**Hand-over note: patrol robot for shopping malls**

I visited a guarding contractor that rents equipment to malls and office lobbies. It wants an indoor security patrol robot: it drives its rounds, streams video to the control room, answers visitors on a touchscreen and by voice, and returns to its dock. The contractor's own technicians look after it on site. It will take 120 a year.

**Getting about**
- At most 600 mm wide, 650 mm long, 1,800 mm high and 85 kg. It must turn on the spot in a 900 mm aisle.
- At least 0.8 m/s on level floors, stopping from full speed within 0.5 m. It must notice stairs and escalators in time.
- Ramps of 1:12 and door sills of 10 mm.
- If power fails on a ramp it must stay put, yet staff must be able to push a dead robot away.

**People**
- Visitors will lean on it. It should stand a push of 20 % of its weight at 1,300 mm.
- Touch area no higher than 1,220 mm, the wheelchair reach limit.

**Watching**
- A view all round at all times, from at least 1,400 mm up.
- One more view that can be aimed through at least 300 degrees, and up to 70 degrees for the galleries.

**Power and surroundings**
- 8 hours on patrol, then a full charge within 5 hours.
- The docks exist: two sprung contacts, one above the other, 52 and 88 mm above the floor, 29.4 V, 20 A.
- Halls up to 35 °C, mopped floors, spilled drinks.
- One technician must be able to change the battery within 15 minutes.

**Money and making**
- Build cost around €13,000, with all tooling for the product under €30,000.
- We are a sheet and machining shop. Two fitters will build it with hand tools.

---

**1. Loads of a tall, narrow machine**

I work with an estimated 70 kg, or 687 N, and size the drive at the 85 kg limit.
- A 1:12 ramp pulls with 834 N × 0.083 = 69 N. On two 165 mm wheels that is 2.9 N m each.
- Stopping from 1 m/s at 1.4 m/s² takes 1 / 2.8 = 0.36 m.
- The push is 137 N at 1.3 m, or 179 N m. This is the hardest demand on a base this narrow.

**2. Six wheels on a round base**

- Three support points are simplest. Within 600 mm they can stand about 250 mm from the axis, so the nearest tipping edge is only 125 mm away.
- Two driven wheels in the middle and four castors give 155 mm at the worst castor position, and 218 mm sideways. The robot also turns about its own axis. I choose this.
- The driven wheels are hub motors, 8 N m rated and 15 peak, on a 436 mm track. They need no gearbox, belt or outside bearings.

**3. Keeping the driven wheels on the floor**

- With all six wheels rigid, the middle pair would hang about 7 mm clear at the foot of a 1:12 ramp, without drive or brakes. So each motor trails on a sprung arm that drops 17 mm and rises 4.5 mm.
- Each spring is squeezed by 14.8 mm at 14 N/mm, which is 207 N. At the tyre that gives 207 × 91 / 130 = 145 N. Wheel and arm add about 40 N, so a tyre bears about 185 N.
- Braking lifts a trailing arm. The pivot is 53.5 mm above the floor and the arm 130 mm long, so only 53.5 / 130 = 0.41 of the braking force comes off the tyres.
- Independent arms would leave roll to the castors, whose swivels stand only 68 and 80 mm from the centre line. A 12.7 mm aluminium beam joins the arms, so the wide track resists roll.
- A 40 mm roller under the nose, 14 mm clear of the floor, is there for a robot shoved from behind. It touches after a lean of 11 degrees, which moves the centre of mass about 68 mm forward, and then holds at most 687 × (235 − 68) / 1,300 = 88 N, too little for the full push.

**4. Weight at the bottom**

- Two round steel plates, 9.53 mm thick, form the chassis. Aluminium would save mass, but here mass helps against tipping.
- The upper plate carries castors, arms and battery. The lower one anchors the springs and gives hands an edge to lift by.
- The 9.5 kg battery lies behind the axle, because head and screen stand ahead of it.

**5. Stopping, holding, letting go**

- Cliff sensors sit 269 mm high and look down at 25 degrees. They see the floor about 600 mm ahead of the front castors. Less the 0.36 m stop, that leaves about 0.24 s to react.
- Spring-applied brakes of 8 N m hold 16 / 0.0825 = 194 N without power.
- A button feeds the brakes from a small reserve battery, so staff can push a dead robot.

**6. An open column**

- A folded sheet box would be stiff, but every computer would have to be reached through a hatch. Four 20 × 40 slotted aluminium profiles, 954 mm long, leave the equipment open once the skins are off.
- Three shelves are loaded on the bench and lowered between the posts.
- Two fans blow filtered air through the column. At an estimated 48 m³/h, 110 W warms it by about 7 K.

**7. Skins without big moulds**

- Injection moulds for column sides a metre tall would break the tooling budget. Nearly all large skins are 3 mm ABS.
- Wherever a skin is a plain cylinder, it is laser-cut flat and rolled hot over a drum. It needs no mould of its own.
- Only nine double-curved or drafted pieces are vacuum formed, on simple moulds.
- A flat lid caps the base. Its cable ways have 22 mm upstands, so a spilled drink runs off outside.

**8. A head that looks everywhere**

- One moving camera would be blind behind its back. Four fixed wide-angle cameras look out at 1,519 mm, and a fifth pans and tilts above them at 1,575 mm.
- Each gimbal motor gives 0.03 N m.

| Axis | Gearing | Torque at 90 % efficiency | Demand |
|---|---|---|---|
| Pan | 72:18 | 0.11 N m | 0.5 kg at 50 mm, brought to 60 degrees/s in 0.1 s: 0.013 N m |
| Tilt | 48:18 | 0.07 N m | 32 g camera, even 20 mm off its axis: 0.006 N m |

- Pan runs on two 6804 bearings and tilt on two 686, both far above these loads. Cables pass through the hollow pan spindle, and dowel pins end both ranges.

**9. Energy and dock**

- Patrol draws 177 W. Nine tenths of 25.2 V × 65 Ah last 1,474 / 177 = 8.3 h.
- Two nickel-plated copper strips, 12 mm high, face the dock at 52.5 and 88.5 mm.

**How each family is made**

- Chassis plates and deck: laser-cut, then drilled and tapped. Shelves: laser-cut only.
- Brackets, rails, bearers: laser-cut and bent, with clinch nuts where sheet is too thin for a thread.
- Swing arms, forks, nose post: milled from aluminium plate, bores reamed.
- Spacers and deck posts: turned from hexagon bar.
- Cylindrical skins and light rings: laser-cut and hot rolled. Closed rings get a bonded butt seam.
- Column sides, collar, screen housing, head shells, dome: vacuum formed with draft and rounded edges, then routed.
- Sensor mounts, hatches, switch panel, fan ducts, yoke: nylon powder printing, which needs no tool.
- Gimbal gears: turned and hobbed.
- Bought: hub motors, castors, dampers, battery, computers, converters, sensors, cameras, display, fans, bumper edge.

**Order of assembly**

1. Fit spacers and dock contacts to the lower plate. Build castors, arms and beam on to the upper plate, then join the two.
2. Load the springs by screwing their rods home. Slide the motors in from the sides and clamp their axles.
3. Fit the base electronics, lid and deck, then slide the battery in from the rear.
4. Plug in the base shells with slack loops and close them. Add the collar.
5. Lower the loaded shelves, fit the top plate, and tie the harness to the shelf edges. Hub leads keep a loop for the arms' travel.
6. Add neck, head and screen, then panels, column sides and rear covers.

For a battery change, four screws free the rear shell and two the clamp.

**Check against the brief**

- Size: met. 540 wide, 566 long, 1,600 high; it turns within 730 mm.
- Mass: 70 kg estimated, to be weighed.
- Speed: met, 1 m/s.
- Stopping: 0.36 m on level floor, if the tyres find a friction of 98 / (370 − 40) = 0.30. To be tested on wet tile.
- Stairs: seen about 600 mm ahead; reaction time to be tested.
- Ramps: drive and brake torque met. To stay put, the tyres need a friction of 57 / (370 − 23) = 0.16; to be tested when wet. Stopping there needs more grip, so the robot slows to 0.15 m/s on slopes over 3 degrees. At the crest the wheels would have to rise 7 mm and have 4.5, so a castor pair lifts briefly. To be tested.
- Sills: open. The driven wheels would have to rise 10 mm and have 4.5, so a castor pair lifts here too. The arms need at least 10 mm of upward travel, which also covers the crest; climbing to be tested.
- Pushing a dead robot: provided for; effort to be tested.
- Push of 137 N: missed. A castor lifts at about 40 N from front or rear, because the sprung tyres take weight off the castors. From the front it tips at about 60 N at worst: the arms' droop first lets it lean 6 degrees, which moves the centre of mass about 40 mm towards the edge, so 687 × (155 − 40) / 1,300 = 61 N. Sideways it tips at no more than 115 N. I gave this up for grip and a narrow base, but the robot could fall on a visitor. Before release, the round base must give way to a squarer one, whose wheels or rollers put every tipping edge at least 0.20 × 1,300 = 260 mm from the centre of mass, plus its shift in leaning. Whether that fits 600 × 650 mm and turns in the aisle must still be checked.
- Touch area: met, top edge at 1,159 mm.
- Cameras: height met, 1,519 mm and more; aiming met, 350 degrees of pan and 80 degrees up. The view all round needs over 90 degrees from each fixed camera; to be tested.
- Patrol time: 8.3 h by calculation, to be tested. That is a new pack; with 4 % of its capacity lost it misses 8 h, so it needs a larger pack or a smaller load.
- Charging: 65 / 20 = 3.3 h plus taper, about four hours with the electronics off; to be tested. Left on, they take 134 / 25.2 = 5.3 A, and 65 / 14.7 = 4.4 h plus taper could pass 5 h. A sleep mode for the dock must be set up.
- Dock heights: met, strip centres 0.5 mm above the dock's 52 and 88 mm.
- Heat and spills: to be tested.
- Battery change: six screws and the shell's plugs; time to be tested.
- Cost and tooling: not costed. Rolled skins, few forming moulds and bought drives serve them. Both must be priced against €13,000 and €30,000 before release.
- Hand tools: to be tried on the first robot, once the shop has pressed in the clinch nuts.
- Weak spot: the screen overhangs the bumper by about 35 mm, and the bumper covers only the front. Lidar, sonars and depth cameras must see a wall first. If they miss a visitor, the screen can strike a child's face before the bumper feels anything, and a safety edge on the screen would still let the robot run on for 0.36 m. Before release, a safety-rated scanner must stop it short of people ahead, and the rear, which backs at only 0.15 m/s, needs a safety edge that stops the drive and leaves the dock contacts free. The scanner's place in the new base must still be worked out, with a field that reaches past the screen by the stopping distance and the scanner's own delay. So must the rear edge: beside the contact block it would leave a gap of about 120 mm, where a leg meets the contacts first. Above the block, an edge as thick as the front bumper would stand 10 mm proud of the contacts and might keep them off the dock, so the dock's face and its springs' travel must be measured first. The model still has the round base and lacks both this scanner and the rear safety edge.

design.py (build123d, millimetres) builds the pieces and their assembly, and ends with product, the parts list, where each made piece names the folder of its shop programs. Its other words: bodies: what moves as one, the first standing still; joins: how the copies of a body hold; joints: a tree, each at 0 in the pose drawn; stops: copies that meet at the end of a range; couples: gears, screws, belts and cables; followers: pushed along until they touch; rolls: how it runs on the floor; springs: their two ends; cables: drawn only; order: each copy with the way it comes from, and how far; show: about six seconds of the product at work; along: threaded on before the wire is fixed; yearly: how many are made in a year; spec: the ratings, loads, sizes and flows of such a product; drives: what moves each axis; tools: tool points with their payload. Part 1 of 5:

FILE: design.py
"""Indoor security patrol robot: a column with a touchscreen and a camera head on a round, two-wheel-drive base."""
import math
from functools import cache

from build123d import *


# Stock
HEAVY, PLATE, TOP_T, SHEET, THIN, FOIL = 9.53, 6.35, 4.76, 3.04, 1.9, 1.52  # metal plate and sheet
WALL = 3  # plastic skins
BOND = 0.1  # glue line
SEAM = 1.5  # between two skins
RUN_OUT, TRIM_PLAY = 8, 0.1  # a formed skin runs on this far past its trim line; play at its rim
CLEAR = {1.6: 1.8, 3: 3.4, 4: 4.5, 5: 5.5, 6: 6.6}  # clearance holes
CORE = {2: 1.6, 3: 2.5, 4: 3.3, 5: 4.2, 6: 5, 8: 6.8, 10: 8.5, 12: 11}  # tapping drills; M12 is fine
PILOT = {2.9: 2.3, 4.2: 3.3}  # pilot holes for screws in plastic
CLINCH_HOLE, CLINCH_BODY = {4: 5.4, 5: 6.4}, {4: 7.9, 5: 8.7}  # self-clinching nuts
LEAD_IN = 0.5  # chamfer of bores and spigots
ALLOY_GRIP, ACETAL_GRIP = 0.02, 0.03  # a dowel that only its fit retains stands in a hole reamed this much under size

# Base skins
BASE_R, BASE_Z0, BASE_Z1 = 260, 30.5, 244.5
BASE_HALF = 89.8  # degrees from the middle of a shell to its edge
SIDE_SLOT_W, SIDE_SLOT_H, SIDE_SLOT_Z = 16, 152, 145
SEAM_STRIP_HALF, SEAM_STRIP_H, SEAM_SCREW_Z = 3, 180, (198, 214)  # the front shell's screws sit in the side slots
SHELL_SCREW_AT, SHELL_TAP = (17, 40), 12  # the rear shell's screws, degrees from the rear; threads in the frame's edge
WINDOW_AT, WINDOW_HALF, WINDOW_H, WINDOW_Z = 30, 27.5, 54, 160  # degrees from the front, half angle, height, level
WINDOW_GAP, WINDOW_LAP = 0.8, 8
SONAR_STEP, SONAR_PITCH, SONAR_D = 20, 20, 10  # degrees between sensors; the two transducers of each
REAR_SONAR_AT, REAR_SONAR_Z = 19, 135  # they watch for legs while it backs on to the dock
JUNCTION_W, JUNCTION_T, JUNCTION_PITCH, JUNCTION_PLUG = 24, 12, 12, (9, 9, 6)  # blocks in the shells that gather their leads
FRONT_JUNCTION_ROWS, REAR_JUNCTION_ROWS, REAR_JUNCTION_Z = 5, 2, 162  # of two sockets each
BUMPER_R, BUMPER_Z0, BUMPER_Z1, BUMPER_HALF = 270, 24, 48, 88  # it clears the foot of a 10 degree ramp
BUMPER_LEAD_AT, BUMPER_LEAD_Z, LEAD_NOTCH = 7, 36, 14  # its lead passes the shell and lies in a notch of the frame
LUG_W, LUG_DEEP, LUG_T, LUG_AT = 30, 26, 10, 43  # blocks in the front shell that stand on the bottom plate
LID_Z = BASE_Z1 + 0.5  # black floor of the lidar slot; it caps the shells, so that spills run off outside
SEALANT = 0.6  # elastic bead round each deck post, which takes up the lid's growth with warmth
UPSTAND_D, UPSTAND_WALL, UPSTAND_H = 32, 2, 22  # round the lid's two cable ways
SLOT_COVER_HALF, SLOT_COVER_H, SLOT_END_D = 60, 19.5, 14  # white skin that closes the lidar slot at the rear
CLIFF_WINDOW, CLIFF_WINDOW_Z = (24, 9), 258  # in it, for the rear cliff sensors

# Chassis
FLOOR_Z, FLOOR_R = 30, 256.5  # underside and radius of the bottom plate
FLOOR_TOP = FLOOR_Z + HEAVY
FLOOR_EDGE = 0.5  # chamfer round its underside: hands lift the robot there
FRAME_Z, FRAME_R = 104, 256.9  # underside and radius of the castor frame
FRAME_TOP = FRAME_Z + HEAVY
FRAME_WINDOWS = [((130, 100), 83), ((100, 56), -73)]  # size and y
TRACK, WHEEL_D, WHEEL_W = 436, 165, 50  # 6.5 inch hub motors, as far apart as the shells allow
AXLE_Z = WHEEL_D / 2
AXLE_D, AXLE_FLAT, AXLE_OUT = 16, 6, 90  # hub motor's axle, its flat from the centre, its end from the tread's middle
FLOOR_WELL, WHEEL_WELL, ARM_WELL = (166, 176), (188, 184), (122, 132)  # inner x and width; open to the rim, so that a wheel comes out sideways
CASTORS_AT, CASTOR_WELL_R = ((68, -182), (80, 177)), 62.5  # as far to the front and the rear as they can swing
ROLLER_D, ROLLER_W, ROLLER_BORE, ROLLER_Y, ROLLER_Z = 40, 13, 8.2, -235, 34  # anti-tip roller: it rides 14 clear, over sills and a 10 degree ramp
NOSE_W, NOSE_Y, NOSE_Z, NOSE_GAP, NOSE_HOLES, NOSE_PIN = 34, -239, 24, (14, 34), 18, (8, 32)  # its square post, which backs the shell too
NOSE_PIN_HOLE = NOSE_PIN[0] - ALLOY_GRIP
SPACERS_AT, INNER_SPACERS_AT, DECK_POSTS_AT = (204, 106), (105, -40), (150, 110)
POST_AF, POST_NECK_D = 19, 16  # hexagon bar of spacers and deck posts; the posts are round above the lid
SPIGOT_D, SPIGOT_PLAY, SPIGOT_L = 10, 0.2, 4
TAP_DEEP, DRILL_DEEP, TAP_RUN_OUT = 17, 22, 3  # blind threads in the ends of posts; how much deeper others are drilled
DRIVE_Y, BAY_Y, BAY_HOLES, SIDE_BAY_X, SIDE_BAY_Y, SIDE_BAY_HOLES = -73, -168, (124, 76), 108, -170, 50  # electronics on the frame
FRAME_WAY_AT, FRAME_WAY_D, FRAME_WAY_BORE = (88, -108), 25, 21  # for the cables from under the frame
BRIDGE_RISE, BRIDGE_POST_X, BRIDGE_POST_Y = 70, 80, (-86, -18)
BRIDGE_FRONT, BRIDGE_WIDE, BRIDGE_TAB, BRIDGE_LEG, BRIDGE_NOTCH = -96, 420, 26, 40, (224, -6)  # the notch clears the battery
BRIDGE_UNIT_X, BRIDGE_UNIT_Y = (-146, 0, 118, 178), -48
GROMMET_FLANGE_T, HARNESS_FLANGE, FRAME_FLANGE, HEAD_FLANGE, TOP_FLANGE = 2, 34, 29, 24, 66  # the grommets' flanges

# Suspension: the wheels trail on long, low arms, so that braking takes little weight off them.
# A beam makes the two arms one frame, so that the wide track holds the robot upright, and the castors only bear its pitch.
ARM_X, ARM_L, ARM_W, ARM_R, ARM_PLAY = 150, 130, 34, 11, 0.2
ARM_DROOP, ARM_BUMP = 7.5, 2  # degrees: 17 down, and 4.5 up to a firm stop
ARM_PAD, ARM_HEAD, ARM_CORNER, ARM_HOLE = 22, 113, 5, 16  # spring pad above the pivot, axle block behind it, way for the rod
BEAM_AT, BEAM_W, BEAM_T, BEAM_HOLES, BEAM_KEY_WAY = 43, 54, 12.7, 18, (30, 12)  # behind the pivots; slots in the frame let the key in
DAMPER_AT, DAMPER_D, DAMPER_L, DAMPER_TRAVEL = (104, -70), 12, 60, (-8.5, 3.5)  # M12 x 1, in the frame over the beam
DAMPER_ROD, DAMPER_BUTTON, DAMPER_NUT = (4, 24), (10, 5), (14, 4)  # diameter and length; across flats and height
CAP_W, CAP_L, CAP_T, CAP_SQUEEZE, CAP_HOLES, CAP_TAP = ARM_W, 42, 12.7, 0.5, 27, 14
PIVOT_SCREW, SPRING_ROD = (12, 50, 10), (10, 80, 8)  # shoulder screws: diameter, length, thread
FORK_W, FORK_CHEEK, FORK_GAP_UP, FORK_SCREWS, FORK_DOWELS, FORK_DOWEL = 24, 16, 30, 50, 22, (8, 20)
DOWEL_SLOT = (FORK_DOWEL[0] + 2, FORK_DOWEL[0] + 0.04)  # in the frame: a fork's inner dowel places it, the outer one only clocks it
SPRING_AT, SPRING_CAP_D, ROD_HOLE = 91, 34, 10.5
SPRING_D, SPRING_WIRE, SPRING_COILS, SPRING_FREE = 32, 3.5, 4.5, 54
SLEEVE_D, RUBBER_GRIP = 22, 0.4  # hard polyurethane bump stop inside the spring
STOP_RING_D, STOP_RING_T = 24, 3

# Battery and charging
BATTERY, BATTERY_FRONT = (210, 210, 116), 3  # it lies behind the axle, against the head's weight, and slides out to the rear
BATTERY_PLUG, BATTERY_PLUG_UP, BATTERY_PLUG_IN = (60, 20), 52, 8  # blind-mate plug
BATTERY_PLUG_HOLES, BATTERY_PLUG_FLANGE, BATTERY_PLUG_DEEP = 72, 3, 18
BATTERY_POLES, BATTERY_POLE_D, BATTERY_POLE_OUT, BATTERY_RECESS = (4, 12), 5, 8, (88, 30, 3)  # plus and minus; the recess clears the plug's screws
BATTERY_STOP, BATTERY_STOP_HOLES, BATTERY_STOP_SCREW = (128, 30, 70), 104, 19  # width, foot, height
GUARD_Y, GUARD_L, GUARD_PLAY, GUARD_FOOT, GUARD_HOLES = 130, 120, 1, 24, (242, 90)
CLAMP, CLAMP_HOLES, CLAMP_DROP, CLAMP_GAP = (92, 66), 60, 11, 7
PAD_T, PAD_SIZE = 10, (84, 40)  # foam that presses the pack on to its plug, squeezed by 30 %
CHARGE_W, CHARGE_H, CHARGE_T, CHARGE_Y = 116, 62, 10, 258
CHARGE_FEET, CHARGE_FOOT_Y, CHARGE_FOOT_T = 30, 234, 6
CONTACT_L, CONTACT_W, CONTACT_T, CONTACT_PITCH = 100, 12, TOP_T, 36  # dock contacts
CONTACT_HOLES, CONTACT_SINK, CONTACT_SUNK = 76, 9, 3
CONTACT_STUD, STUD_WINDOW, STUD_WINDOW_X = 24, (40, 10), 10  # the terminal lies on the copper, in a window of the block
STUD_WASHER = (9, 4.3, 1)  # conical spring washer, pressed flat

# Deck and collar
DECK_TOP, DECK_R = 291, 244
DECK_Z = DECK_TOP - PLATE
LIDAR_Y, LIDAR_W, LIDAR_H, LIDAR_HOLES = -174, 76, 39, 60  # scans 257 above the floor
LIDAR_PLATE, LIDAR_PLATE_HOLES, LIDAR_PLAY, LIDAR_LEAD_D = (112, 84), 96, 1, 16  # it lifts out on its plate, behind the lower panel
CLIFF_AT, CLIFF_R, CLIFF_Z, CLIFF_DIP = 20, 236, 269, 25  # they look out of the lidar slot, and see the floor 600 ahead of the castors
CLIFF_SIZE, CLIFF_MOUNT, CLIFF_MOUNT_R, CLIFF_HOLES, CLIFF_SCREW_R = (20, 8, 12), (26, 42, 14), 227, 32, 221
HARNESS, HARNESS_D, HARNESS_BORE = [(-150, 40), (150, 40)], 30, 26
SKIRT_Z, SKIRT_TOP = 265, DECK_TOP + WALL
SKIRT = [(258, 0, 0), (252.5, SKIRT_TOP - SKIRT_Z, 4), (0, SKIRT_TOP - SKIRT_Z, 0)]  # radius, height, corner
SKIRT_HOLE_R, SKIRT_SCREW_R = 228, 236
SKIRT_REBATE_R, SKIRT_REBATE = 247, 0.5  # clears the collar's rim
COLLAR_H = 40
COLLAR = [(251, 0, 0), (242, COLLAR_H, 4), (0, COLLAR_H, 0)]
COLLAR_TOP = SKIRT_TOP + COLLAR_H
COLLAR_OPENING, COLLAR_POSTS = (224, 364, 20), [(x, y) for x in (-165, 165) for y in (-70, 70)]
COLLAR_TONGUE = (118, 87, 8)  # the opening runs on over the lidar
RING_R, RING_T, RING_H, COLLAR_CAP_T, COLLAR_CAP_EDGE = 243, 6, 15, 4, 3
RING_HALF = 179.95  # a rolled ring closes on a bonded butt seam
BASE_CARRIER_R, HEAD_CARRIER_R, CARRIER_HALF = 229, 114, 175  # white walls behind the LED strips, open at the rear for the lead

# Column skins
COLUMN_R, COLUMN_Y, PANEL_Z = 218, 18, 354
COLUMN_Z = COLLAR_TOP + RING_H + COLLAR_CAP_T + TRIM_PLAY  # the sides stand on the collar cap
SHOULDER_Z, SHOULDER_SLOPE, SHOULDER_EDGE = 1316, 11, 10  # on the column's axis; it falls to the rear
DRAFT = 3  # of the shoulder, the ears and the screen housing
TOWER_R, TOWER_Y = 130, -120
FIN_R, FIN_Y, FIN_Z, FIN_CORNER = 133.5, -197, 1378, 22  # white trim beside the black strip: front edge, top at that edge
EAR_TAPER, CREASE = 3.5, 4
VENT_AT, VENT_Z, VENT_ROWS, VENT_PITCH, VENT_D = (15, 20, 25, 30), 1257, 7, 9, 5
REAR_CUT_AT, REAR_EDGE, REAR_TOP, REAR_CORNER = 30, 113, 1210, 6  # service opening: the way it is cut, its edge from the axis
REAR_SPLIT, REAR_HALF = 1089, 27.8  # its two covers
HOOK_AT, HOOK_R, HOOK_SLOT, HOOK_PLAY = 25, 199, (10, 13), 0.5  # the sides' hooks drop into slots of two shelves
HOOK_T, HOOK_H, HOOK_FINGER, HOOK_FLOAT = 10, 40, 12, 2
LAP_AT, LAP_HALF, LAP_HOLE = 28, 7, 8  # strip along a side's rear edge, which the covers' screws clamp
STRIP_Y, STRIP_FLAT, STRIP_EDGE, STRIP_BEND = -221, 82, 104, 5  # black strip: face, half its flat, half its width, inner radius
STRIP_SEAM = 652
GRILLE_Z, GRILLE_N, GRILLE_PITCH, GRILLE_D = 485, 7, 9.5, 4
SPEAKER_RING_T = 10
HATCH_W, HATCH_GAP, HATCH_LAP, HATCH_SUNK = 146, 0.6, 4, 2  # the blank hatch lies back
CAMERA_HATCH, BLANK_HATCH = (793, 930), (662, 757)
DEPTH_CAMERA, DEPTH_HOLES, DEPTH_PLAY = (90, 25, 25), 45, 0.3  # stereo depth camera, two M3 behind
LOW_CAMERA_Z = 868
HIGH_CAMERA, HIGH_CAMERA_DIP, SCOOP_FLARE = (0, -210, 1320), 30, (22, 10)  # its scoop widens to the sides, and up and down
MIC_Z, MIC_N, MIC_PITCH, MIC_D = 1250, 5, 8.5, 3.5
NECK_Z, NECK_TOP = 1197, 1416.5
RECESS_TOP, RECESS_HALF, RECESS_CORNER = 1368, 39, 8
NECK_NOTCH_HALF, NECK_FEET, NECK_FOOT_Y, NECK_FOOT_T = 57, 70, -182, 12
AIR_SLOT, AIR_ROWS, AIR_PITCH, AIR_STEP = (44, 6), 9, 10, 13  # in the service cover; degrees between two columns
INLET_Z, INLET_COLUMNS, OUTLET_Z, OUTLET_COLUMNS = (510, 735), 2, 1020, 3  # the fans blow over the converters and the computers
DUCT, DUCT_R, DUCT_BOSS, DUCT_RIB = (112, 104), 176, (10, 14), (5, 2)  # the fan's seat from the column's axis
FILTER_T, FILTER_TAB, FILTER_PLAY = 10, 6, 0.3
WELL_W, WELL_H, WELL_FLOOR = 142, 90, 200  # recess for the switches
BUTTONS_AT = {"power": (-48, 0), "release": (48, 22), "reset": (48, -22)}

# Screen
SCREEN_W, SCREEN_H, SCREEN_Z, SCREEN_CORNER, SCREEN_EDGE = 406, 254, 1069, 14, 5
SCREEN_BACK, SCREEN_DEEP, SCREEN_TILT = FIN_Y - 1, 83, 12
DISPLAY_W, DISPLAY_H, DISPLAY_CORNER, DISPLAY_RISE = 312, 178, 3.5, 3  # 14 inch
DISPLAY_BODY, VESA = (340, 200, 22), 100  # VESA 100, M4
FACE_CAMERA_UP, FACE_CAMERA_D = 107, 8
SCREEN_ARM, SCREEN_BRACKET_H, SCREEN_BOLTS_Z = 132, 150, (1011, 1101)

# Column frame
PROFILE, PROFILE_X, PROFILE_Y = 20, 90, 150  # 20 x 40 profile with slot 6
GROOVE_W, GROOVE_LIP, GROOVE_ROOM, GROOVE_DEEP, PROFILE_BORE = 6.2, 1.6, 11, 6, 4.2
TOP_Z = 1245  # underside of the top plate
TOP_FACE = TOP_Z + TOP_T
TOP_W, TOP_FRONT, TOP_REAR, TOP_WING_Y = 208, -194, 174, 70
SHELF_Z, SHELF_R, SHELF_Y = (450, 675, 900), 212, 129  # undersides
SHELF_BAY_X, SHELF_BAY_Y, FRONT_BAY_Y, UNIT_HOLES = 108, 36, -75, 80
TIE_HOLES, TIE_EDGE = (46, 60, 74), 7  # for the cable ties along a shelf's edges
BEARER_FLANGE, BEARER_H, BEARER_L, BEARER_BOLT, BEARER_NOTCH, SHELF_SCREW_Y = 24, 40, 324, 27, 6, 112
RAIL_X, RAIL_Y, RAIL_RELIEF = PROFILE_X + PROFILE / 2 + THIN, 140, 12  # holes that clear the bearers' bolts
FRONT_RAIL_Z, FRONT_RAIL_L, FRONT_RAIL_BOLTS, FRONT_RAIL_TAPS = 648, 584, (-185, 185), (-271, -20, 20, 271)
REAR_RAIL_Z, REAR_RAIL_L, REAR_RAIL_BOLTS, REAR_RAIL_TAPS = 782, 852, (-319, 0, 319), (-400, -330, -280, 0, 280, 330, 400)
RAIL_FLANGE, RAIL_SCREW, REAR_SCREW_AT, REAR_CHORD = 23, 13, 25, 0.25
POWER_BOARD, HEAD_BOARD, HEAD_BOARD_HOLES, HEAD_BOARD_Y = (138, 90), (96, 64), (86, 54), 40
BOARD_T, BOARD_CORNER, BOARD_HOLE = 1.6, 3, {3: 3.2, 4: 4.3}
POWER_PLUGS = {"battery": (-30, -32), "logic": (-46, 27), "charge": (-14, 34), "column": (15, 32), "drive": (43, 32)}
HEAD_PLUGS = {"supply": (-26, -25), "data": (-8, -25), "pan": (10, -25), "tilt": (28, -25)}
POWER_FUSES, FUSE_PEG = {"battery": (-5, -32), "drive": (47, 6), "column": (19, 6), "charge": (-9, 14)}, 2.4  # holders with a locating peg
XT60_PITCH, PLUS, MINUS = 7.2, 1, -1  # poles of the power plugs: plus is pad 2, on the board's +x side
TOP_CABLE_D, TOP_CABLE_BORE, COUPLER_Y = 60, 54, -20

# Head
HEAD_R, HEAD_BASE_H, HEAD_RING_H, HEAD_RING_T, BAND_H = 132.5, 39, 16, 4, 30
HEAD_BASE = [(131.5, 0, 0), (130.5, 18, 30), (121, HEAD_BASE_H, 5), (0, HEAD_BASE_H, 0)]  # from its rim to its floor
HEAD_Z, GASKET = 1420, (232, 208, 5)  # the head base floats on a foam ring, which is squeezed by 30 % and presses it up to the band
BAND_Z = HEAD_Z + HEAD_BASE_H + HEAD_RING_H
BAND, BAND_HOLE_R = [(HEAD_R, 0, 0), (131, BAND_H, 5), (0, BAND_H, 0)], 124
DOME_WALL, DOME_LIP_R = 2, 126
DOME_Z = BAND_Z + BAND_H - WALL - DOME_WALL
DOME = [(140, DOME_WALL, 0), (123, DOME_WALL, 1), (122, 16.5, 25), (111, 34.5, 12), (88, 52.5, 3), (86, 100, 46), (0, 100, 0)]  # the camera looks through one even arc
DOME_RING_Z, DOME_RING_T = (32.5, 51), 2
SEAT_R0, SEAT_R1, SEAT_T, SEAT_SCREW_R = 114, 128.1, 8, 121
HEAD_DECK_TOP, HEAD_DECK_R = DOME_Z - SEAT_T, 127
HEAD_DECK_Z = HEAD_DECK_TOP - FOIL
HEAD_POST_R, HEAD_POST_D, HEAD_POST_HOLE, NECK_POST_HOLE, HEAD_CABLE_D = 90, 12, 12.5, 15, 120  # four posts on a 180 circle
RIM_CAMERA_R, RIM_CAMERA_Z, RIM_CAMERA_HOLES, RIM_CAMERA_WAY = 82, 1519, 25, 16  # an RJ45 plug passes
PAN_LEAD_X, PAN_LEAD_HOLE, PAN_LEAD_BORE = 30, 20, 16  # the motor's six-way plug passes
BAFFLE_R, BAFFLE_TOP_R, BAFFLE_HOLE_R, BAFFLE_H, BAFFLE_SCREW_R = 67, 60, 50, 58, 60

# Camera gimbal
MODULE, BACKLASH, FACE_W = 0.8, 0.08, 4
PINION_TEETH, PAN_TEETH, TILT_TEETH = 18, 72, 48
PINION_HUB_D, PINION_HUB_L, PINION_OFF, PINION_BORE = 9, 4, 3.5, 3.02
PAN_BEARING, TILT_BEARING, SPACER_PLAY = (20, 32, 7), (6, 13, 5), 0.2  # 6804 and 686
SHAFT_PLAY, FLAT_W, FLAT_DEEP = 0.02, 5, 0.5  # room for retaining compound; flats for the set screws
HOUSING_D, HOUSING_H, HOUSING_LIP, HOUSING_LIP_D = 40, 22, 2, 29
HOUSING_FLANGE_D, HOUSING_FLANGE_T, HOUSING_SCREW_R = 60, 6, 25.5
SPINDLE_BORE, SPINDLE_NECK_D, SPINDLE_NECK_L = 16, 23, 8  # the camera's and the tilt motor's plugs pass
SPINDLE_FLANGE_D, SPINDLE_FLANGE_T, SPINDLE_SCREW_R = 42, 5, 17
PAN_HUB_D, PAN_BOSS_D, PAN_BOSS_L = 23, 34, 8
YOKE_IN, YOKE_OUT, YOKE_W, YOKE_TOP_R, YOKE_BASE_T, YOKE_WEB = 23, 29, 42, 13, 5, 1.5
YOKE_SEAT = TILT_BEARING[1] + 0.04  # room for retaining compound
TILT_Z, TILT_RANGE, PAN_RANGE = 1575, (-10, 80), (-175, 175)  # at its lowest the whole lens looks over the dome's ring
PAN_STOP_R, PAN_STOP, PAN_PIN, PAN_STOP_IN, PAN_PIN_OUT = 23, (2, 12), (2, 8), 5.5, 3.5  # dowels in the housing and the gear
TILT_STOP_R, TILT_STOP, TILT_STOP_IN, TILT_SLOT_W = 14, (3, 18), 6, 3.6  # a dowel in the cradle runs in a slot of the yoke
PAN_STOP_HOLE, PAN_PIN_HOLE, TILT_STOP_HOLE = PAN_STOP[0] - ALLOY_GRIP, PAN_PIN[0] - ACETAL_GRIP, TILT_STOP[0] - ACETAL_GRIP
CRADLE_R, CRADLE_W, CRADLE_HUB_R, CRADLE_HALF, CRADLE_SCREW_X = 18, 30, 9, 22.5, 18.5
CAMERA_D, CAMERA_L, CAMERA_BORE, CAMERA_LENS_L = 23.8, 28, 24, 6
TRUNNION_L, TRUNNION_HUB_D, TILT_PIN_HEAD = 15, 7.6, 3

# Swivel castor, as sold
CASTOR_D = 75  # wheel diameter
CASTOR_W = 25  # tread width
CASTOR_H = FRAME_Z  # total height, floor to plate top
CASTOR_PL = 77  # plate length
CASTOR_PW = 67  # plate width
CASTOR_PT = 2.5  # plate thickness
CASTOR_HX = 61.5  # bolt holes apart, along the plate's length
CASTOR_HY = 51.5  # bolt holes apart, along its width
CASTOR_HOLE = 6.5  # bolt hole
CASTOR_OFF = 22  # axle behind the swivel axis
CASTOR_HUB = 32  # hub length, between the fork's legs
CASTOR_AXLE = 8  # axle bolt
CASTOR_T = 2.5  # fork sheet thickness
CASTOR_RACE = 50  # diameter of the swivel bearing
CASTOR_RH = 9  # height of the swivel bearing

# Ring terminal, as sold
TERMINAL_HOLE = 4.3  # hole in the palm
TERMINAL_B = 8.5  # palm width
TERMINAL_T = 1.7  # palm thickness
TERMINAL_END = 16  # from the stud to the tube's end
TERMINAL_TUBE = 4.8  # tube diameter
TERMINAL_INNER = 3.1  # tube bore
TERMINAL_BARREL = 7  # tube length for the crimp

# Emergency stop, as sold
STOP_D = 22  # threaded body in the hole
STOP_COLLAR = 29.5  # collar diameter
STOP_COLLAR_H = 11  # collar height
STOP_HEAD = 40  # mushroom head diameter
STOP_HEAD_H = 19  # head height
STOP_RISE = 39  # head's top above the panel, without a key
STOP_TRAVEL = 5  # travel to the latch
STOP_KEY_D = 0  # lock barrel in the head, 0 for twist release
STOP_PANEL = 2  # panel thickness that it is drawn for
STOP_MAX_PANEL = 5  # thickest panel
STOP_NUT = 29  # fixing ring diameter
STOP_NUT_H = 6  # fixing ring height
STOP_DEEP = 47  # depth behind the panel's front, without solder tabs
STOP_BLOCK_W = 10  # width of one contact block
STOP_BLOCK_L = 38  # length of the contact blocks
STOP_BLOCKS = 2  # contact blocks side by side
STOP_SCREW = 5.5  # head of a terminal screw, turned from behind (0: solder tabs)
STOP_TERM_W = 0  # solder tab's width (0: screw terminals)
STOP_TERM_T = 0  # solder tab's thickness
STOP_TERM_L = 0  # solder tab's length

# Push button, as sold
BUTTON_BARREL = 19  # barrel thread, major diameter
BUTTON_HEAD = 22  # head diameter
BUTTON_HEAD_H = 2  # head height
BUTTON_BUTTON = 14.5  # button diameter
BUTTON_RAISE = 0.3  # how far the button stands above the head
BUTTON_TRAVEL = 2.5  # button travel
BUTTON_THREAD_L = 16  # threaded length behind the panel's front
BUTTON_DEPTH = 30  # depth behind the panel's front, without the tabs
BUTTON_TABS = [[-4.75, 0], [0, 0], [4.75, 0]]  # tabs' places, x and y
BUTTON_TAB_L = 7  # tab length
BUTTON_NUT = 22  # nut across flats
BUTTON_PANEL = 2  # panel thickness for which the nut is drawn
BUTTON_RING = []  # diameter of the light ring, on lit sizes

# Fan, as sold
FAN_S = 80  # side of the square frame
FAN_T = 25  # depth of the frame
FAN_P = 71.5  # pitch of the four screw holes
FAN_HOLE = 4.3  # screw hole
FAN_FL = 4  # thickness of each of the two flanges
FAN_BORE = 76.4  # air duct's inner diameter
FAN_HUB = 35  # rotor hub's diameter
FAN_BLADES = 7  # blades
FAN_ARMS = 4  # struts that hold the motor
FAN_ARM = 3  # depth of the struts
FAN_WIRE = 1.4  # lead's outer diameter

# Loudspeaker, as sold
SPEAKER_W = 66  # frame's width, both ways
SPEAKER_DEEP = 33  # depth behind the flange
SPEAKER_CUT = 61  # cut-out
SPEAKER_PITCH = 53  # between the screw holes, both ways
SPEAKER_HOLE = 3.6  # screw hole
SPEAKER_TRAY = 19  # basket depth
SPEAKER_MAG = 45  # magnet diameter
SPEAKER_MAG_T = 8  # magnet thickness
SPEAKER_MAG_ID = 22  # magnet's hole
SPEAKER_PLATE = 3  # thickness of each steel plate at the magnet

# Flanged bush, as sold
BUSH_BORE = 12  # shaft diameter
BUSH_OD = 14  # housing bore
BUSH_L = 15  # length in all, flange included
BUSH_FLANGE = 20  # flange diameter
BUSH_T = 1  # flange thickness
BUSH_CH = 0.8  # length of the lead-in outside

# Gear motor, as sold
N20_W = 12  # width
N20_H = 10  # thickness over the flats
N20_GEARS = 9  # gearbox length
N20_CAN = 15  # motor length behind the gearbox
N20_BACK = 32  # length behind the front, terminals or encoder included
N20_SHAFT = 3  # shaft diameter
N20_FLAT = 2.5  # shaft over its flat
N20_SHAFT_L = 10  # shaft length from the front
N20_BOSS = 4  # boss round the shaft, diameter
N20_BOSS_H = 0.8  # boss height
N20_APART = 9  # the two M1.6 threads, centre to centre
N20_ENCODER = 12  # width of the encoder's board, 0 without

# Sizes that follow from those above
PIVOT_Z = FLOOR_TOP + STOP_RING_T + ARM_R  # at full droop an arm lies flat on its ring
AXLE_UP, ARM_SEAT = AXLE_Z - PIVOT_Z, ARM_L + AXLE_FLAT - CAP_SQUEEZE  # in the arm
FORK_GAP, FORK_H = ARM_W + 2 * BUSH_T + ARM_PLAY, FRAME_Z - PIVOT_Z
FORK_IN, FORK_OUT = -FORK_GAP / 2 - FORK_CHEEK, PIVOT_SCREW[1] - FORK_GAP / 2
SPRING_Z, SPRING_TOP = PIVOT_Z + ARM_PAD, FLOOR_TOP + SPRING_ROD[1] - TOP_T
SPRING_L, BEAM_TOP = SPRING_TOP - SPRING_Z, SPRING_Z + BEAM_T
DAMPER_Z = BEAM_TOP + DAMPER_BUTTON[1] + DAMPER_TRAVEL[1]
SLEEVE_L = SPRING_L - (SPRING_AT + SLEEVE_D / 2) * math.tan(math.radians(ARM_BUMP))
NOSE_H = FRAME_Z - NOSE_Z
SPACER_L, DECK_POST_L, DECK_POST_HEX = FRAME_Z - FLOOR_TOP, DECK_Z - FRAME_TOP, LID_Z - FRAME_TOP
BRIDGE_Z = FRAME_TOP + BRIDGE_RISE
BRIDGE_TOP = BRIDGE_Z + SHEET
CLAMP_Y, EDGE_Z = BATTERY_FRONT + BATTERY[1] + CLAMP_GAP, FRAME_Z + HEAVY / 2
LINER_R = BASE_R - WALL - BOND  # outside of what is bonded into a base shell
LAP_R = COLUMN_R - WALL - BOND  # and into a column side
TILT_STOP_AT = sum(TILT_RANGE) / 2  # degrees behind plumb, with the camera level
HEAD_CARRIER_H = HEAD_DECK_Z - BOND - (HEAD_Z + HEAD_BASE_H + 2)
PAN_BORE, TRUNNION_BORE = PAN_BEARING[0], TILT_BEARING[0]
SPINDLE_D, TRUNNION_D = PAN_BORE - SHAFT_PLAY, TRUNNION_BORE - SHAFT_PLAY
COLUMN_POST_L, HEAD_POST_L = TOP_Z - DECK_TOP, HEAD_DECK_Z - TOP_FACE
PAN_APART, TILT_APART = MODULE * (PINION_TEETH + PAN_TEETH) / 2, MODULE * (PINION_TEETH + TILT_TEETH) / 2
MESH_OFF = PINION_OFF + PINION_HUB_L  # from a motor's face to the teeth
SPINDLE_L = HOUSING_H - HOUSING_LIP + MESH_OFF + FACE_W + PAN_BOSS_L
YOKE_Z = HEAD_DECK_TOP + HOUSING_H - HOUSING_LIP + SPINDLE_NECK_L + SPINDLE_FLANGE_T
TILT_HUB_L = MESH_OFF - YOKE_WEB
SPINDLE_FLAT_Z, TRUNNION_FLAT_Z = PAN_BOSS_L / 2 - SPINDLE_L, CRADLE_SCREW_X - YOKE_OUT
BEARING_SPACER_L = HOUSING_H - HOUSING_LIP - 2 * PAN_BEARING[2]
ON_BASE = (Align.CENTER, Align.CENTER, Align.MIN)
HANGING = (Align.CENTER, Align.CENTER, Align.MAX)
UP, DOWN, FRONT, REAR, LEFT, RIGHT = (0, 0, 1), (0, 0, -1), (0, -1, 0), (0, 1, 0), (-1, 0, 0), (1, 0, 0)
SIDES = (-1, 1)  # left and right as seen from the front


# ---------------------------------------------------------------- shapes that several pieces share

def polar(r, degrees):
    return r * math.cos(math.radians(degrees)), r * math.sin(math.radians(degrees))


def circle_of(r, count, start=0):
    return [polar(r, start + 360 * k / count) for k in range(count)]


def corners(w, h):
    return [(x, y) for x in (-w / 2, w / 2) for y in (-h / 2, h / 2)]


def inset(points, by):
    """A polyline moved square to itself, to its left."""
    p = [Vector(x, y) for x, y, *_ in points]
    lefts = [Vector(a.Y - b.Y, b.X - a.X).normalized() for a, b in zip(p, p[1:])]
    moved = [q + (m + n) * (by / (1 + m.dot(n))) for q, m, n in zip(p, [lefts[0], *lefts], [*lefts, lefts[-1]])]
    return [(q.X, q.Y) for q in moved]


def sheet_section(points, thickness, radius):
    """Section of bent sheet, which lies to the left of the points."""
    inner, p = inset(points, thickness), [Vector(point) for point in points]
    lefts = [(b - a).cross(c - b).Z > 0 for a, b, c in zip(p, p[1:], p[2:])]
    with BuildSketch() as section:
        with BuildLine():
            FilletPolyline(*points, radius=[radius + thickness * left for left in lefts])
            FilletPolyline(*inner, radius=[radius + thickness * (not left) for left in lefts])
            Line(points[0], inner[0])
            Line(points[-1], inner[-1])
        make_face()
    return section.sketch


def bowl(profile, wall=0, run_out=RUN_OUT):
    """Solid of revolution inside a profile of (radius, height, corner), less a wall; it runs on past the rim."""
    line = inset(profile, wall)
    rim = Vector(line[0]) + (Vector(line[0]) - Vector(line[1])).normalized() * run_out
    foot = min(rim.Y, -RUN_OUT)
    outline = [(0, foot), *([(rim.X, foot)] if foot < rim.Y else []), (rim.X, rim.Y), *line[1:]]
    with BuildPart() as body:
        with BuildSketch(Plane.XZ) as section:
            Polygon(*outline, align=None)
            for before, corner, after, (*_, radius) in zip(line, line[1:], line[2:], profile[1:]):
                convex = (Vector(corner) - Vector(before)).cross(Vector(after) - Vector(corner)).Z > 0
                fillet(section.vertices().sort_by_distance(corner)[0], radius - wall if convex else radius + wall)
        revolve(axis=Axis.Z)
    return body.part


def formed(profile, wall):
    """A round vacuum-formed skin, trimmed at its rim."""
    with BuildPart() as skin:
        add(bowl(profile))
        add(bowl(profile, wall, 2 * RUN_OUT), mode=Mode.SUBTRACT)
        split(bisect_by=Plane.XY)
    return skin.part


def curved(r0, r1, half, z0, z1, corner=0, middle=0):
    """Part of a tube about z, half degrees to each side of the angle middle."""
    with BuildPart() as block:
        with BuildSketch(Plane.XZ.rotated((0, 0, middle - half))):
            with Locations((r0, z0)):
                Rectangle(r1 - r0, z1 - z0, align=Align.MIN)
        revolve(axis=Axis.Z, revolution_arc=2 * half)
        if corner:
            fillet([e for e in block.edges().filter_by(GeomType.LINE) if abs(e.tangent_at(0).Z) < 0.5], corner)
    return block.part


def radial(r, degrees, z):
    """A plane that faces outward from the z axis, with its y upward."""
    return Plane((*polar(r, degrees), z), x_dir=(*polar(1, degrees + 90), 0), z_dir=(*polar(1, degrees), 0))


def creases(solid):
    """The edges at which two faces meet in a hollow corner."""
    def hollow(edge):
        middle = edge.position_at(0.5)
        a, b = ([face.normal_at(middle) for face in solid.faces() if edge in face.edges()] * 2)[:2]
        return a.get_angle(b) > 5 and solid.is_inside(middle + (a - b).normalized() / 2 + (a + b) / 100)
    return solid.edges().filter_by(hollow)


def arc_degrees(length, r):
    return math.degrees(length / r)


def gear_outline(teeth):
    """Involute spur teeth of 20 degrees, one of them on +x."""
    pitch = MODULE * teeth / 2
    base, tip, root = pitch * math.cos(math.radians(20)), pitch + MODULE, pitch - 1.25 * MODULE
    involute = lambda r: math.tan(math.acos(base / r)) - math.acos(base / r)
    half = lambda r: math.degrees((math.pi * MODULE / 2 - BACKLASH) / (2 * pitch) + involute(pitch) - involute(max(r, base)))
    with BuildSketch() as outline:
        with BuildLine():
            for k in range(teeth):
                a, b = 360 * k / teeth, 360 * (k + 1) / teeth
                for side in (-1, 1):
                    ThreePointArc(*[polar(r, a + side * half(r)) for r in (root, pitch, tip)])
                ThreePointArc(polar(tip, a - half(tip)), polar(tip, a), polar(tip, a + half(tip)))
                ThreePointArc(polar(root, a + half(root)), polar(root, (a + b) / 2), polar(root, b - half(root)))
        make_face()
    return outline.sketch


def drilled(d, depth):
    """A blind hole from z = 0 downward, with the drill's point."""
    with BuildPart() as hole:
        Cylinder(d / 2, depth, align=HANGING)
        with Locations((0, 0, -depth)):
            Cone(0, d / 2, d / 2 / math.tan(math.radians(59)), align=HANGING)
    return hole.part


def tapped(thread, deep=TAP_DEEP, drill_deep=DRILL_DEEP):
    """A blind thread from z = 0 downward."""
    with BuildPart() as hole:
        Cylinder(thread / 2, deep, align=HANGING)
        add(drilled(CORE[thread], drill_deep))
    return hole.part


def hexagon_post(length, hexagon):
    """Hexagon bar between two shoulders, round above a height; each end has a spigot and an M6 thread."""
    with BuildPart() as post:
        with BuildSketch():
            RegularPolygon(POST_AF / 2, 6, major_radius=False)
        extrude(amount=hexagon)
        Cylinder(POST_NECK_D / 2, length, align=ON_BASE)
        with Locations((0, 0, length / 2)):
            Cylinder((SPIGOT_D - SPIGOT_PLAY) / 2, length + 2 * SPIGOT_L)
        chamfer([post.edges().sort_by(Axis.Z)[k] for k in (0, -1)], LEAD_IN)
        with Locations(Pos(0, 0, length + SPIGOT_L), Pos(0, 0, -SPIGOT_L) * Rot(180, 0, 0)):
            add(tapped(6), mode=Mode.SUBTRACT)
    return post.part


def tube(outer, bore, length):
    with BuildPart() as ring:
        Cylinder(outer / 2, length, align=ON_BASE)
        Hole(bore / 2)
    return ring.part


# ---------------------------------------------------------------- chassis

SPACERS = [*corners(2 * SPACERS_AT[0], 2 * SPACERS_AT[1]), *[(s * INNER_SPACERS_AT[0], INNER_SPACERS_AT[1]) for s in SIDES]]
DECK_POSTS = corners(2 * DECK_POSTS_AT[0], 2 * DECK_POSTS_AT[1])
RODS = [(s * ARM_X, SPRING_AT - ARM_L) for s in SIDES]
DOWEL_HOLES = [(s * (ARM_X - FORK_DOWELS / 2), -ARM_L) for s in SIDES]
DOWEL_SLOTS = [(s * (ARM_X + FORK_DOWELS / 2), -ARM_L) for s in SIDES]
CASTORS = [(s * x, y) for s in SIDES for x, y in CASTORS_AT]
NOSE_SCREWS = [(0, NOSE_Y + s * NOSE_HOLES / 2) for s in SIDES]
DAMPERS = [(s * DAMPER_AT[0], DAMPER_AT[1]) for s in SIDES]
BEAM_SCREWS = [(s * ARM_X + t * BEAM_HOLES / 2, BEAM_AT - ARM_L) for s in SIDES for t in SIDES]
FRAME_WAYS = [(s * FRAME_WAY_AT[0], FRAME_WAY_AT[1]) for s in SIDES]
BRIDGE_POSTS = [(s * BRIDGE_POST_X, y) for s in SIDES for y in BRIDGE_POST_Y]
CHARGE_SCREWS = [(s * CHARGE_FEET / 2, CHARGE_FOOT_Y) for s in SIDES]
BATTERY_STOP_SCREWS = [(s * BATTERY_STOP_HOLES / 2, BATTERY_FRONT - BATTERY_STOP_SCREW) for s in SIDES]
GUARD_SCREWS = [(x, GUARD_Y + y) for x, y in corners(*GUARD_HOLES)]
BAY_FEET, SIDE_FEET = corners(*BAY_HOLES), [(0, s * SIDE_BAY_HOLES / 2) for s in SIDES]
SHELL_ANGLES = [s * a for a in SHELL_SCREW_AT for s in SIDES]
EDGE_TAPS = [*[(radial(FRAME_R, 90 + a, HEAVY / 2), 4) for a in SHELL_ANGLES],
             *[(Plane((s * CLAMP_HOLES / 2, CLAMP_Y, HEAVY / 2), z_dir=REAR), 5) for s in SIDES]]  # in the frame: rear shell, battery clamp
PROFILES = corners(2 * PROFILE_X, 2 * PROFILE_Y)
PROFILE_BORES = [(x, y + d) for x, y in PROFILES for d in (-PROFILE / 2, PROFILE / 2)]


def chassis_plan(r, *wells):
    """A round plate with its wheel wells."""
    with BuildSketch() as plan:
        Circle(r)
        for x, width in wells:
            with GridLocations(2 * x + r, 0, 2, 1):
                RectangleRounded(r, width, 8, mode=Mode.SUBTRACT)
    return plan.sketch


def make_bottom_plate():
    with BuildPart() as plate:
        with BuildSketch():
            add(chassis_plan(FLOOR_R, FLOOR_WELL))
            for x, y in CASTORS:  # the castors swing in wells that open to the rim
                with Locations(Location((x, y), math.degrees(math.atan2(y, x)))):
                    Circle(CASTOR_WELL_R, mode=Mode.SUBTRACT)
                    Rectangle(2 * CASTOR_WELL_R, 1.2 * CASTOR_WELL_R, align=(Align.MIN, Align.CENTER), mode=Mode.SUBTRACT)
            front_x, front_y = CASTORS_AT[0]
            with Locations((0, front_y + CASTOR_WELL_R)):  # the front two share theirs with the nose post
                Rectangle(2 * front_x, FLOOR_R, align=(Align.CENTER, Align.MAX), mode=Mode.SUBTRACT)
        extrude(amount=HEAVY)
        chamfer(plate.edges().group_by(Axis.Z)[0], FLOOR_EDGE)
        with Locations(*SPACERS):
            Hole(SPIGOT_D / 2)
        with Locations(*RODS):
            Hole(SPRING_ROD[2] / 2)
        with Locations(*CHARGE_SCREWS):
            Hole(4 / 2)
    return plate.part


def make_castor_frame():
    """Carries castors, swing arms, battery, power electronics and the deck's posts."""
    with BuildPart() as frame:
        with BuildSketch():
            add(chassis_plan(FRAME_R, WHEEL_WELL, ARM_WELL))
            with Locations((0, CLAMP_Y)):
                RectangleRounded(CLAMP[0] + 12, FRAME_R, 5, align=(Align.CENTER, Align.MIN), mode=Mode.SUBTRACT)
            for size, y in FRAME_WINDOWS:
                with Locations((0, y)):
                    RectangleRounded(*size, 12, mode=Mode.SUBTRACT)
            with Locations(*[(s * ARM_X, BEAM_AT - ARM_L) for s in SIDES]):
                SlotOverall(*BEAM_KEY_WAY, mode=Mode.SUBTRACT)
            with Locations(*DOWEL_SLOTS):
                SlotOverall(*DOWEL_SLOT, mode=Mode.SUBTRACT)  # milled
            with Locations(polar(FRAME_R, BUMPER_LEAD_AT - 90)):
                SlotOverall(3 * LEAD_NOTCH, LEAD_NOTCH, rotation=90, mode=Mode.SUBTRACT)
        extrude(amount=HEAVY)
        with Locations(*NOSE_SCREWS):
            Hole(CLEAR[6] / 2)
        with Locations(*DAMPERS):
            Hole(DAMPER_D / 2)
        with Locations(*SPACERS, *DECK_POSTS):
            Hole(SPIGOT_D / 2)
        with Locations(*FRAME_WAYS):
            Hole(FRAME_WAY_D / 2)
        with Locations(*CASTORS):
            with GridLocations(CASTOR_HX, CASTOR_HY, 2, 2):
                Hole(6 / 2)
        with Locations(*[(s * ARM_X, -ARM_L) for s in SIDES]):
            with GridLocations(FORK_SCREWS, 0, 2, 1):
                Hole(CLEAR[6] / 2)
        with Locations(*DOWEL_HOLES):
            Hole(FORK_DOWEL[0] / 2)  # reamed
        with Locations(*BATTERY_STOP_SCREWS):
            Hole(5 / 2)
        with Locations(*[(x, middle + y) for middle in (DRIVE_Y, BAY_Y) for x, y in BAY_FEET], *[(s * SIDE_BAY_X, SIDE_BAY_Y + y) for s in SIDES for _, y in SIDE_FEET],
                       *BRIDGE_POSTS, *GUARD_SCREWS):
            Hole(4 / 2)
        for mouth, thread in EDGE_TAPS:
            with Locations(mouth):
                add(tapped(thread, SHELL_TAP, SHELL_TAP + TAP_RUN_OUT), mode=Mode.SUBTRACT)
    return frame.part


def make_frame_spacer():
    return hexagon_post(SPACER_L, SPACER_L)


def make_deck_post():
    """The lid lies on the end of its hexagon."""
    return hexagon_post(DECK_POST_L, DECK_POST_HEX)


def arm_outline():
    """Seen along the pivot, which is its origin."""
    under = lambda y: y * math.tan(math.radians(ARM_DROOP)) - ARM_R / math.cos(math.radians(ARM_DROOP))
    top = AXLE_UP + CAP_L / 2
    with BuildSketch() as outline:
        Polygon((-ARM_R, under(-ARM_R)), (ARM_SEAT, under(ARM_SEAT)), (ARM_SEAT, top), (ARM_HEAD, top), (ARM_HEAD, ARM_PAD), (-ARM_R, ARM_PAD), align=None)
        fillet(outline.vertices().group_by(Axis.X)[0], ARM_R)
        fillet(outline.vertices().filter_by(lambda v: abs(v.X - ARM_HEAD) < 0.01), ARM_CORNER)
    return outline.sketch


def make_swing_arm():
    """The hub motor's axle lies across its rear face; left and right are alike."""
    with BuildPart() as arm:
        extrude(Plane.YZ * arm_outline(), ARM_W / 2, both=True)
        for d, y, z in ((BUSH_OD, 0, 0), (AXLE_D, ARM_L, AXLE_UP)):  # H7 for the flanged bushes and the axle
            with Locations(*[Plane((s * ARM_W / 2, y, z), z_dir=(s, 0, 0)) for s in SIDES]):
                CounterSinkHole(d / 2, d / 2 + LEAD_IN, ARM_W, 90)
        with Locations((0, SPRING_AT)):
            Hole(ARM_HOLE / 2)
        with Locations(*[Plane((0, ARM_SEAT, AXLE_UP + s * CAP_HOLES / 2), z_dir=REAR) for s in SIDES]):
            add(tapped(6, CAP_TAP, CAP_TAP + TAP_RUN_OUT), mode=Mode.SUBTRACT)
        with Locations(*[(s * BEAM_HOLES / 2, BEAM_AT, ARM_PAD) for s in SIDES]):
            add(tapped(6, CAP_TAP, CAP_TAP + TAP_RUN_OUT), mode=Mode.SUBTRACT)
    return arm.part


def make_cross_beam():
    """Screwed on to both arms once their forks are dowelled; it takes the robot's roll in torsion."""
    with BuildPart() as beam:
        with BuildSketch():
            RectangleRounded(2 * ARM_X + ARM_W, BEAM_W, ARM_CORNER)
        extrude(amount=BEAM_T)
        with Locations(*[(x, 0) for x, _ in BEAM_SCREWS]):
            Hole(CLEAR[6] / 2)
    return beam.part


def fork_outline():
    with BuildSketch() as outline:
        Polygon((FORK_IN, -FORK_W / 2), (FORK_OUT, -FORK_W / 2), (FORK_OUT, FORK_H), (FORK_IN, FORK_H), align=None)
        with Locations((0, FORK_GAP_UP)):
            RectangleRounded(FORK_GAP, FORK_H, ARM_CORNER, align=(Align.CENTER, Align.MAX), mode=Mode.SUBTRACT)
        chamfer(outline.vertices().group_by(Axis.Y)[0], 2 * LEAD_IN)
    return outline.sketch

def make_pivot_fork():
    """Hangs under the frame; the pivot screw's shoulder lies in the outer cheek and seats on the inner one."""
    with BuildPart() as fork:
        extrude(Plane.XZ * fork_outline(), FORK_W / 2, both=True)
        with Locations(Plane.YZ):
            Hole(PIVOT_SCREW[2] / 2)
        with Locations(Plane.YZ.offset(FORK_OUT)):
            CounterSinkHole(PIVOT_SCREW[0] / 2, PIVOT_SCREW[0] / 2 + LEAD_IN, FORK_OUT, 90)  # H7
        with Locations((0, 0, FORK_H)):
            with GridLocations(FORK_SCREWS, 0, 2, 1):
                add(tapped(6, CAP_TAP, CAP_TAP + TAP_RUN_OUT), mode=Mode.SUBTRACT)
            with GridLocations(FORK_DOWELS, 0, 2, 1):
                add(drilled(FORK_DOWEL[0], CAP_TAP), mode=Mode.SUBTRACT)
    return fork.part


def nose_outline():
    with BuildSketch() as outline:
        Rectangle(NOSE_W, NOSE_H, align=(Align.CENTER, Align.MIN))
        RectangleRounded(NOSE_GAP[0], 2 * NOSE_GAP[1], ARM_CORNER, mode=Mode.SUBTRACT)
        chamfer(outline.vertices().group_by(Axis.Y)[0], 2 * LEAD_IN)
    return outline.sketch


def make_nose_post():
    """Hangs under the frame. Shoved from behind, the robot rolls away on its roller before the bumper can trip it."""
    with BuildPart() as post:
        extrude(Plane.XZ * nose_outline(), NOSE_W / 2, both=True)
        with Locations(Plane.YZ * Pos(ROLLER_Y - NOSE_Y, ROLLER_Z - NOSE_Z)):
            Hole(NOSE_PIN_HOLE / 2)  # reamed
        with Locations((0, 0, NOSE_H)):
            with GridLocations(0, NOSE_HOLES, 1, 2):
                add(tapped(6, CAP_TAP, CAP_TAP + TAP_RUN_OUT), mode=Mode.SUBTRACT)
    return post.part


def make_axle_cap():
    """Bears on the axle's flat, clear of the arm, so that it clamps and takes the motor's and the brake's torque."""
    with BuildPart() as cap:
        with BuildSketch():
            RectangleRounded(CAP_W, CAP_L, ARM_CORNER)
        extrude(amount=CAP_T)
        with GridLocations(0, CAP_HOLES, 1, 2):
            Hole(CLEAR[6] / 2)
    return cap.part


def make_spring():
    return tube(SPRING_D, SPRING_D - 2 * SPRING_WIRE, SPRING_L)


def make_spring_cap():
    return tube(SPRING_CAP_D, ROD_HOLE, TOP_T)


def make_bump_sleeve():
    return tube(SLEEVE_D, SPRING_ROD[0] - RUBBER_GRIP, SLEEVE_L)


def make_droop_ring():
    return tube(STOP_RING_D, ROD_HOLE, STOP_RING_T)


BRIDGE_END = math.sqrt((LINER_R - WALL) ** 2 - (BRIDGE_TAB / 2 + 0.5) ** 2)  # its legs are chords of the seam strips
BRIDGE_SECTION = [(-BRIDGE_END, BRIDGE_LEG), (-BRIDGE_END, 0), (BRIDGE_END, 0), (BRIDGE_END, BRIDGE_LEG)]


def make_bridge():
    """Carries the control units; its two legs take the front shell's screws. Its section lies in x and y, and z points to the front."""
    half = [(BRIDGE_WIDE / 2, -BRIDGE_FRONT), (BRIDGE_END - 18, BRIDGE_TAB / 2), (BASE_R, BRIDGE_TAB / 2), (BASE_R, -BRIDGE_TAB / 2),
            (BRIDGE_NOTCH[0] / 2, -BRIDGE_TAB / 2), (BRIDGE_NOTCH[0] / 2, -BRIDGE_NOTCH[1])]
    with BuildPart() as bridge:
        extrude(sheet_section(BRIDGE_SECTION, SHEET, SHEET), -BRIDGE_FRONT, both=True)
        with BuildSketch(Plane.XZ) as plan:
            Polygon(*half[::-1], *[(-x, z) for x, z in half], align=None)
            fillet(plan.vertices().filter_by(lambda v: abs(v.X) < BRIDGE_END), 4)
        extrude(amount=-BRIDGE_LEG, mode=Mode.INTERSECT)
        with Locations(*[Plane.XZ * Pos(x, -y) for x, y in (*BRIDGE_POSTS, *[(x, BRIDGE_UNIT_Y + y) for x in BRIDGE_UNIT_X for _, y in SIDE_FEET])]):
            Hole(CLEAR[4] / 2)
        with Locations(*[Plane.YZ * Pos(z - BRIDGE_Z, 0) for z in SEAM_SCREW_Z]):
            Hole(CLINCH_HOLE[4] / 2)
    return bridge.part


GUARD_X, GUARD_H = BATTERY[0] / 2 + GUARD_PLAY, BATTERY[2] + GUARD_PLAY
GUARD_SECTION = [(-GUARD_X - GUARD_FOOT, 0), (-GUARD_X, 0), (-GUARD_X, GUARD_H), (GUARD_X, GUARD_H), (GUARD_X, 0), (GUARD_X + GUARD_FOOT, 0)]
BATTERY_STOP_SECTION = [(0, BATTERY_STOP[2]), (0, 0), (BATTERY_STOP[1], 0)]


def make_battery_guard():
    """A hoop under which the pack slides; it holds it sideways and down."""
    with BuildPart() as guard:
        extrude(sheet_section(GUARD_SECTION, THIN, THIN), GUARD_L / 2, both=True)
        with Locations(*[Plane.XZ * Pos(x, y) for x, y in corners(*GUARD_HOLES)]):
            Hole(CLEAR[4] / 2)
    return guard.part


def make_battery_stop():
    """The pack bears on its back, through which the plug stands."""
    with BuildPart() as stop:
        extrude(sheet_section(BATTERY_STOP_SECTION, SHEET, SHEET), BATTERY_STOP[0] / 2, both=True)
        with Locations(*[Plane.XZ * Pos(BATTERY_STOP_SCREW, x) for x, _ in BATTERY_STOP_SCREWS]):
            Hole(CLEAR[5] / 2)
        with BuildSketch(Plane.YZ):
            with Locations((BATTERY_PLUG_UP, 0)):
                RectangleRounded(BATTERY_PLUG[1] + 1, BATTERY_PLUG[0] + 1, 3)
                with GridLocations(0, BATTERY_PLUG_HOLES, 1, 2):
                    Circle(4 / 2)
        extrude(amount=SHEET, mode=Mode.SUBTRACT)
    return stop.part


def make_battery_clamp():
    """Screwed to the frame's edge; its origin lies between the screws."""
    with BuildPart() as clamp:
        with BuildSketch():
            with Locations((0, CLAMP[1] / 2 - CLAMP_DROP)):
                RectangleRounded(*CLAMP, 6)
        extrude(amount=SHEET)
        with GridLocations(CLAMP_HOLES, 0, 2, 1):
            Hole(CLEAR[5] / 2)
    return clamp.part


def make_battery_pad():
    with BuildPart() as pad:
        with BuildSketch():
            RectangleRounded(*PAD_SIZE, 6)
        extrude(amount=PAD_T)
    return pad.part


def make_lid():
    """Sealed to the posts and the upstands, so that it has no opening at its own level."""
    with BuildPart() as lid:
        Cylinder(BASE_R, WALL, align=ON_BASE)
        add(curved(LINER_R, BASE_R + WALL, SLOT_COVER_HALF + arc_degrees(BOND, BASE_R), 0, WALL, middle=90), mode=Mode.SUBTRACT)
        with Locations(*DECK_POSTS):
            Hole(POST_NECK_D / 2 + SEALANT)
        with Locations(*HARNESS):
            Hole(UPSTAND_D / 2 + BOND)
    return lid.part


def make_slot_cover():
    """Bonded to the lid's edge; the lidar slot ends round in it."""
    with BuildPart() as cover:
        add(curved(BASE_R - WALL, BASE_R, SLOT_COVER_HALF, 0, SLOT_COVER_H))
        with Locations(*[radial(BASE_R, s * SLOT_COVER_HALF, SLOT_COVER_H / 2) for s in SIDES]):
            Hole(SLOT_END_D / 2, 2 * WALL)
        with BuildSketch(*[radial(BASE_R, s * CLIFF_AT, CLIFF_WINDOW_Z - LID_Z) for s in SIDES]):
            SlotOverall(*CLIFF_WINDOW)
        extrude(amount=2 * WALL, both=True, mode=Mode.SUBTRACT)
    return cover.part


def make_lid_upstand():
    return tube(UPSTAND_D, UPSTAND_D - 2 * UPSTAND_WALL, UPSTAND_H)


SKIRT_SCREWS = circle_of(SKIRT_SCREW_R, 6)
LIDAR_PLATE_SCREWS = [(s * LIDAR_PLATE_HOLES / 2, LIDAR_Y) for s in SIDES]
RELEASE_SCREWS = circle_of(UNIT_HOLES / 2, 2)
CLIFF_WAYS = [Rot(0, 0, middle + s * CLIFF_AT) for middle in (-90, 90) for s in SIDES]
CLIFF_SCREWS = [(CLIFF_SCREW_R, s * CLIFF_HOLES / 2) for s in SIDES]
CLIFF_FACE = radial(CLIFF_R, 0, CLIFF_Z).location * Rot(CLIFF_DIP, 0, 0)


def make_deck():
    with BuildPart() as deck:
        with BuildSketch():
            Circle(DECK_R)
            with Locations((0, LIDAR_Y)):
                RectangleRounded(LIDAR_W + 2 * LIDAR_PLAY, LIDAR_W + 2 * LIDAR_PLAY, 10, mode=Mode.SUBTRACT)
        extrude(amount=PLATE)
        with Locations(*DECK_POSTS):
            Hole(SPIGOT_D / 2)
        with Locations(*PROFILE_BORES):
            Hole(CLEAR[5] / 2)
        with Locations(*RELEASE_SCREWS):
            Hole(CLEAR[4] / 2)
        with Locations(*HARNESS):
            Hole(HARNESS_D / 2)
        with Locations(*CLIFF_WAYS):
            with Locations(*CLIFF_SCREWS):
                Hole(CLEAR[3] / 2)
        with Locations(*SKIRT_SCREWS, *COLLAR_POSTS, *LIDAR_PLATE_SCREWS):
            Hole(4 / 2)
    return deck.part


def make_lidar_plate():
    with BuildPart() as plate:
        with BuildSketch():
            RectangleRounded(*LIDAR_PLATE, 8)
        extrude(amount=SHEET)
        Hole(LIDAR_LEAD_D / 2)
        with GridLocations(LIDAR_HOLES, LIDAR_HOLES, 2, 2):
            Hole(CLEAR[3] / 2)
        with GridLocations(LIDAR_PLATE_HOLES, 0, 2, 1):
            Hole(CLEAR[4] / 2)
    return plate.part


def make_cliff_mount():
    """Hangs under the deck, whose underside is z = 0, and aims a sensor that is taped into its pocket."""
    wide, high, deep = CLIFF_SIZE
    with BuildPart() as mount:
        with BuildSketch():
            with Locations((CLIFF_MOUNT_R, 0)):
                RectangleRounded(*CLIFF_MOUNT[:2], 3)
        extrude(amount=-CLIFF_MOUNT[2])
        with Locations(Pos(0, 0, -DECK_Z) * CLIFF_FACE * Pos(0, high / 2 + BOND, -deep - BOND)):
            Box(wide + 0.6, 3 * high, 3 * deep, align=(Align.CENTER, Align.MAX, Align.MIN), mode=Mode.SUBTRACT)
        with Locations((CLIFF_MOUNT_R, 0, -4.5)):  # for the lead
            Box(CLIFF_MOUNT[0], 6, CLIFF_MOUNT[2], align=(Align.MAX, Align.CENTER, Align.MAX), mode=Mode.SUBTRACT)
        with Locations(*CLIFF_SCREWS):
            Hole(PILOT[2.9] / 2)
    return mount.part
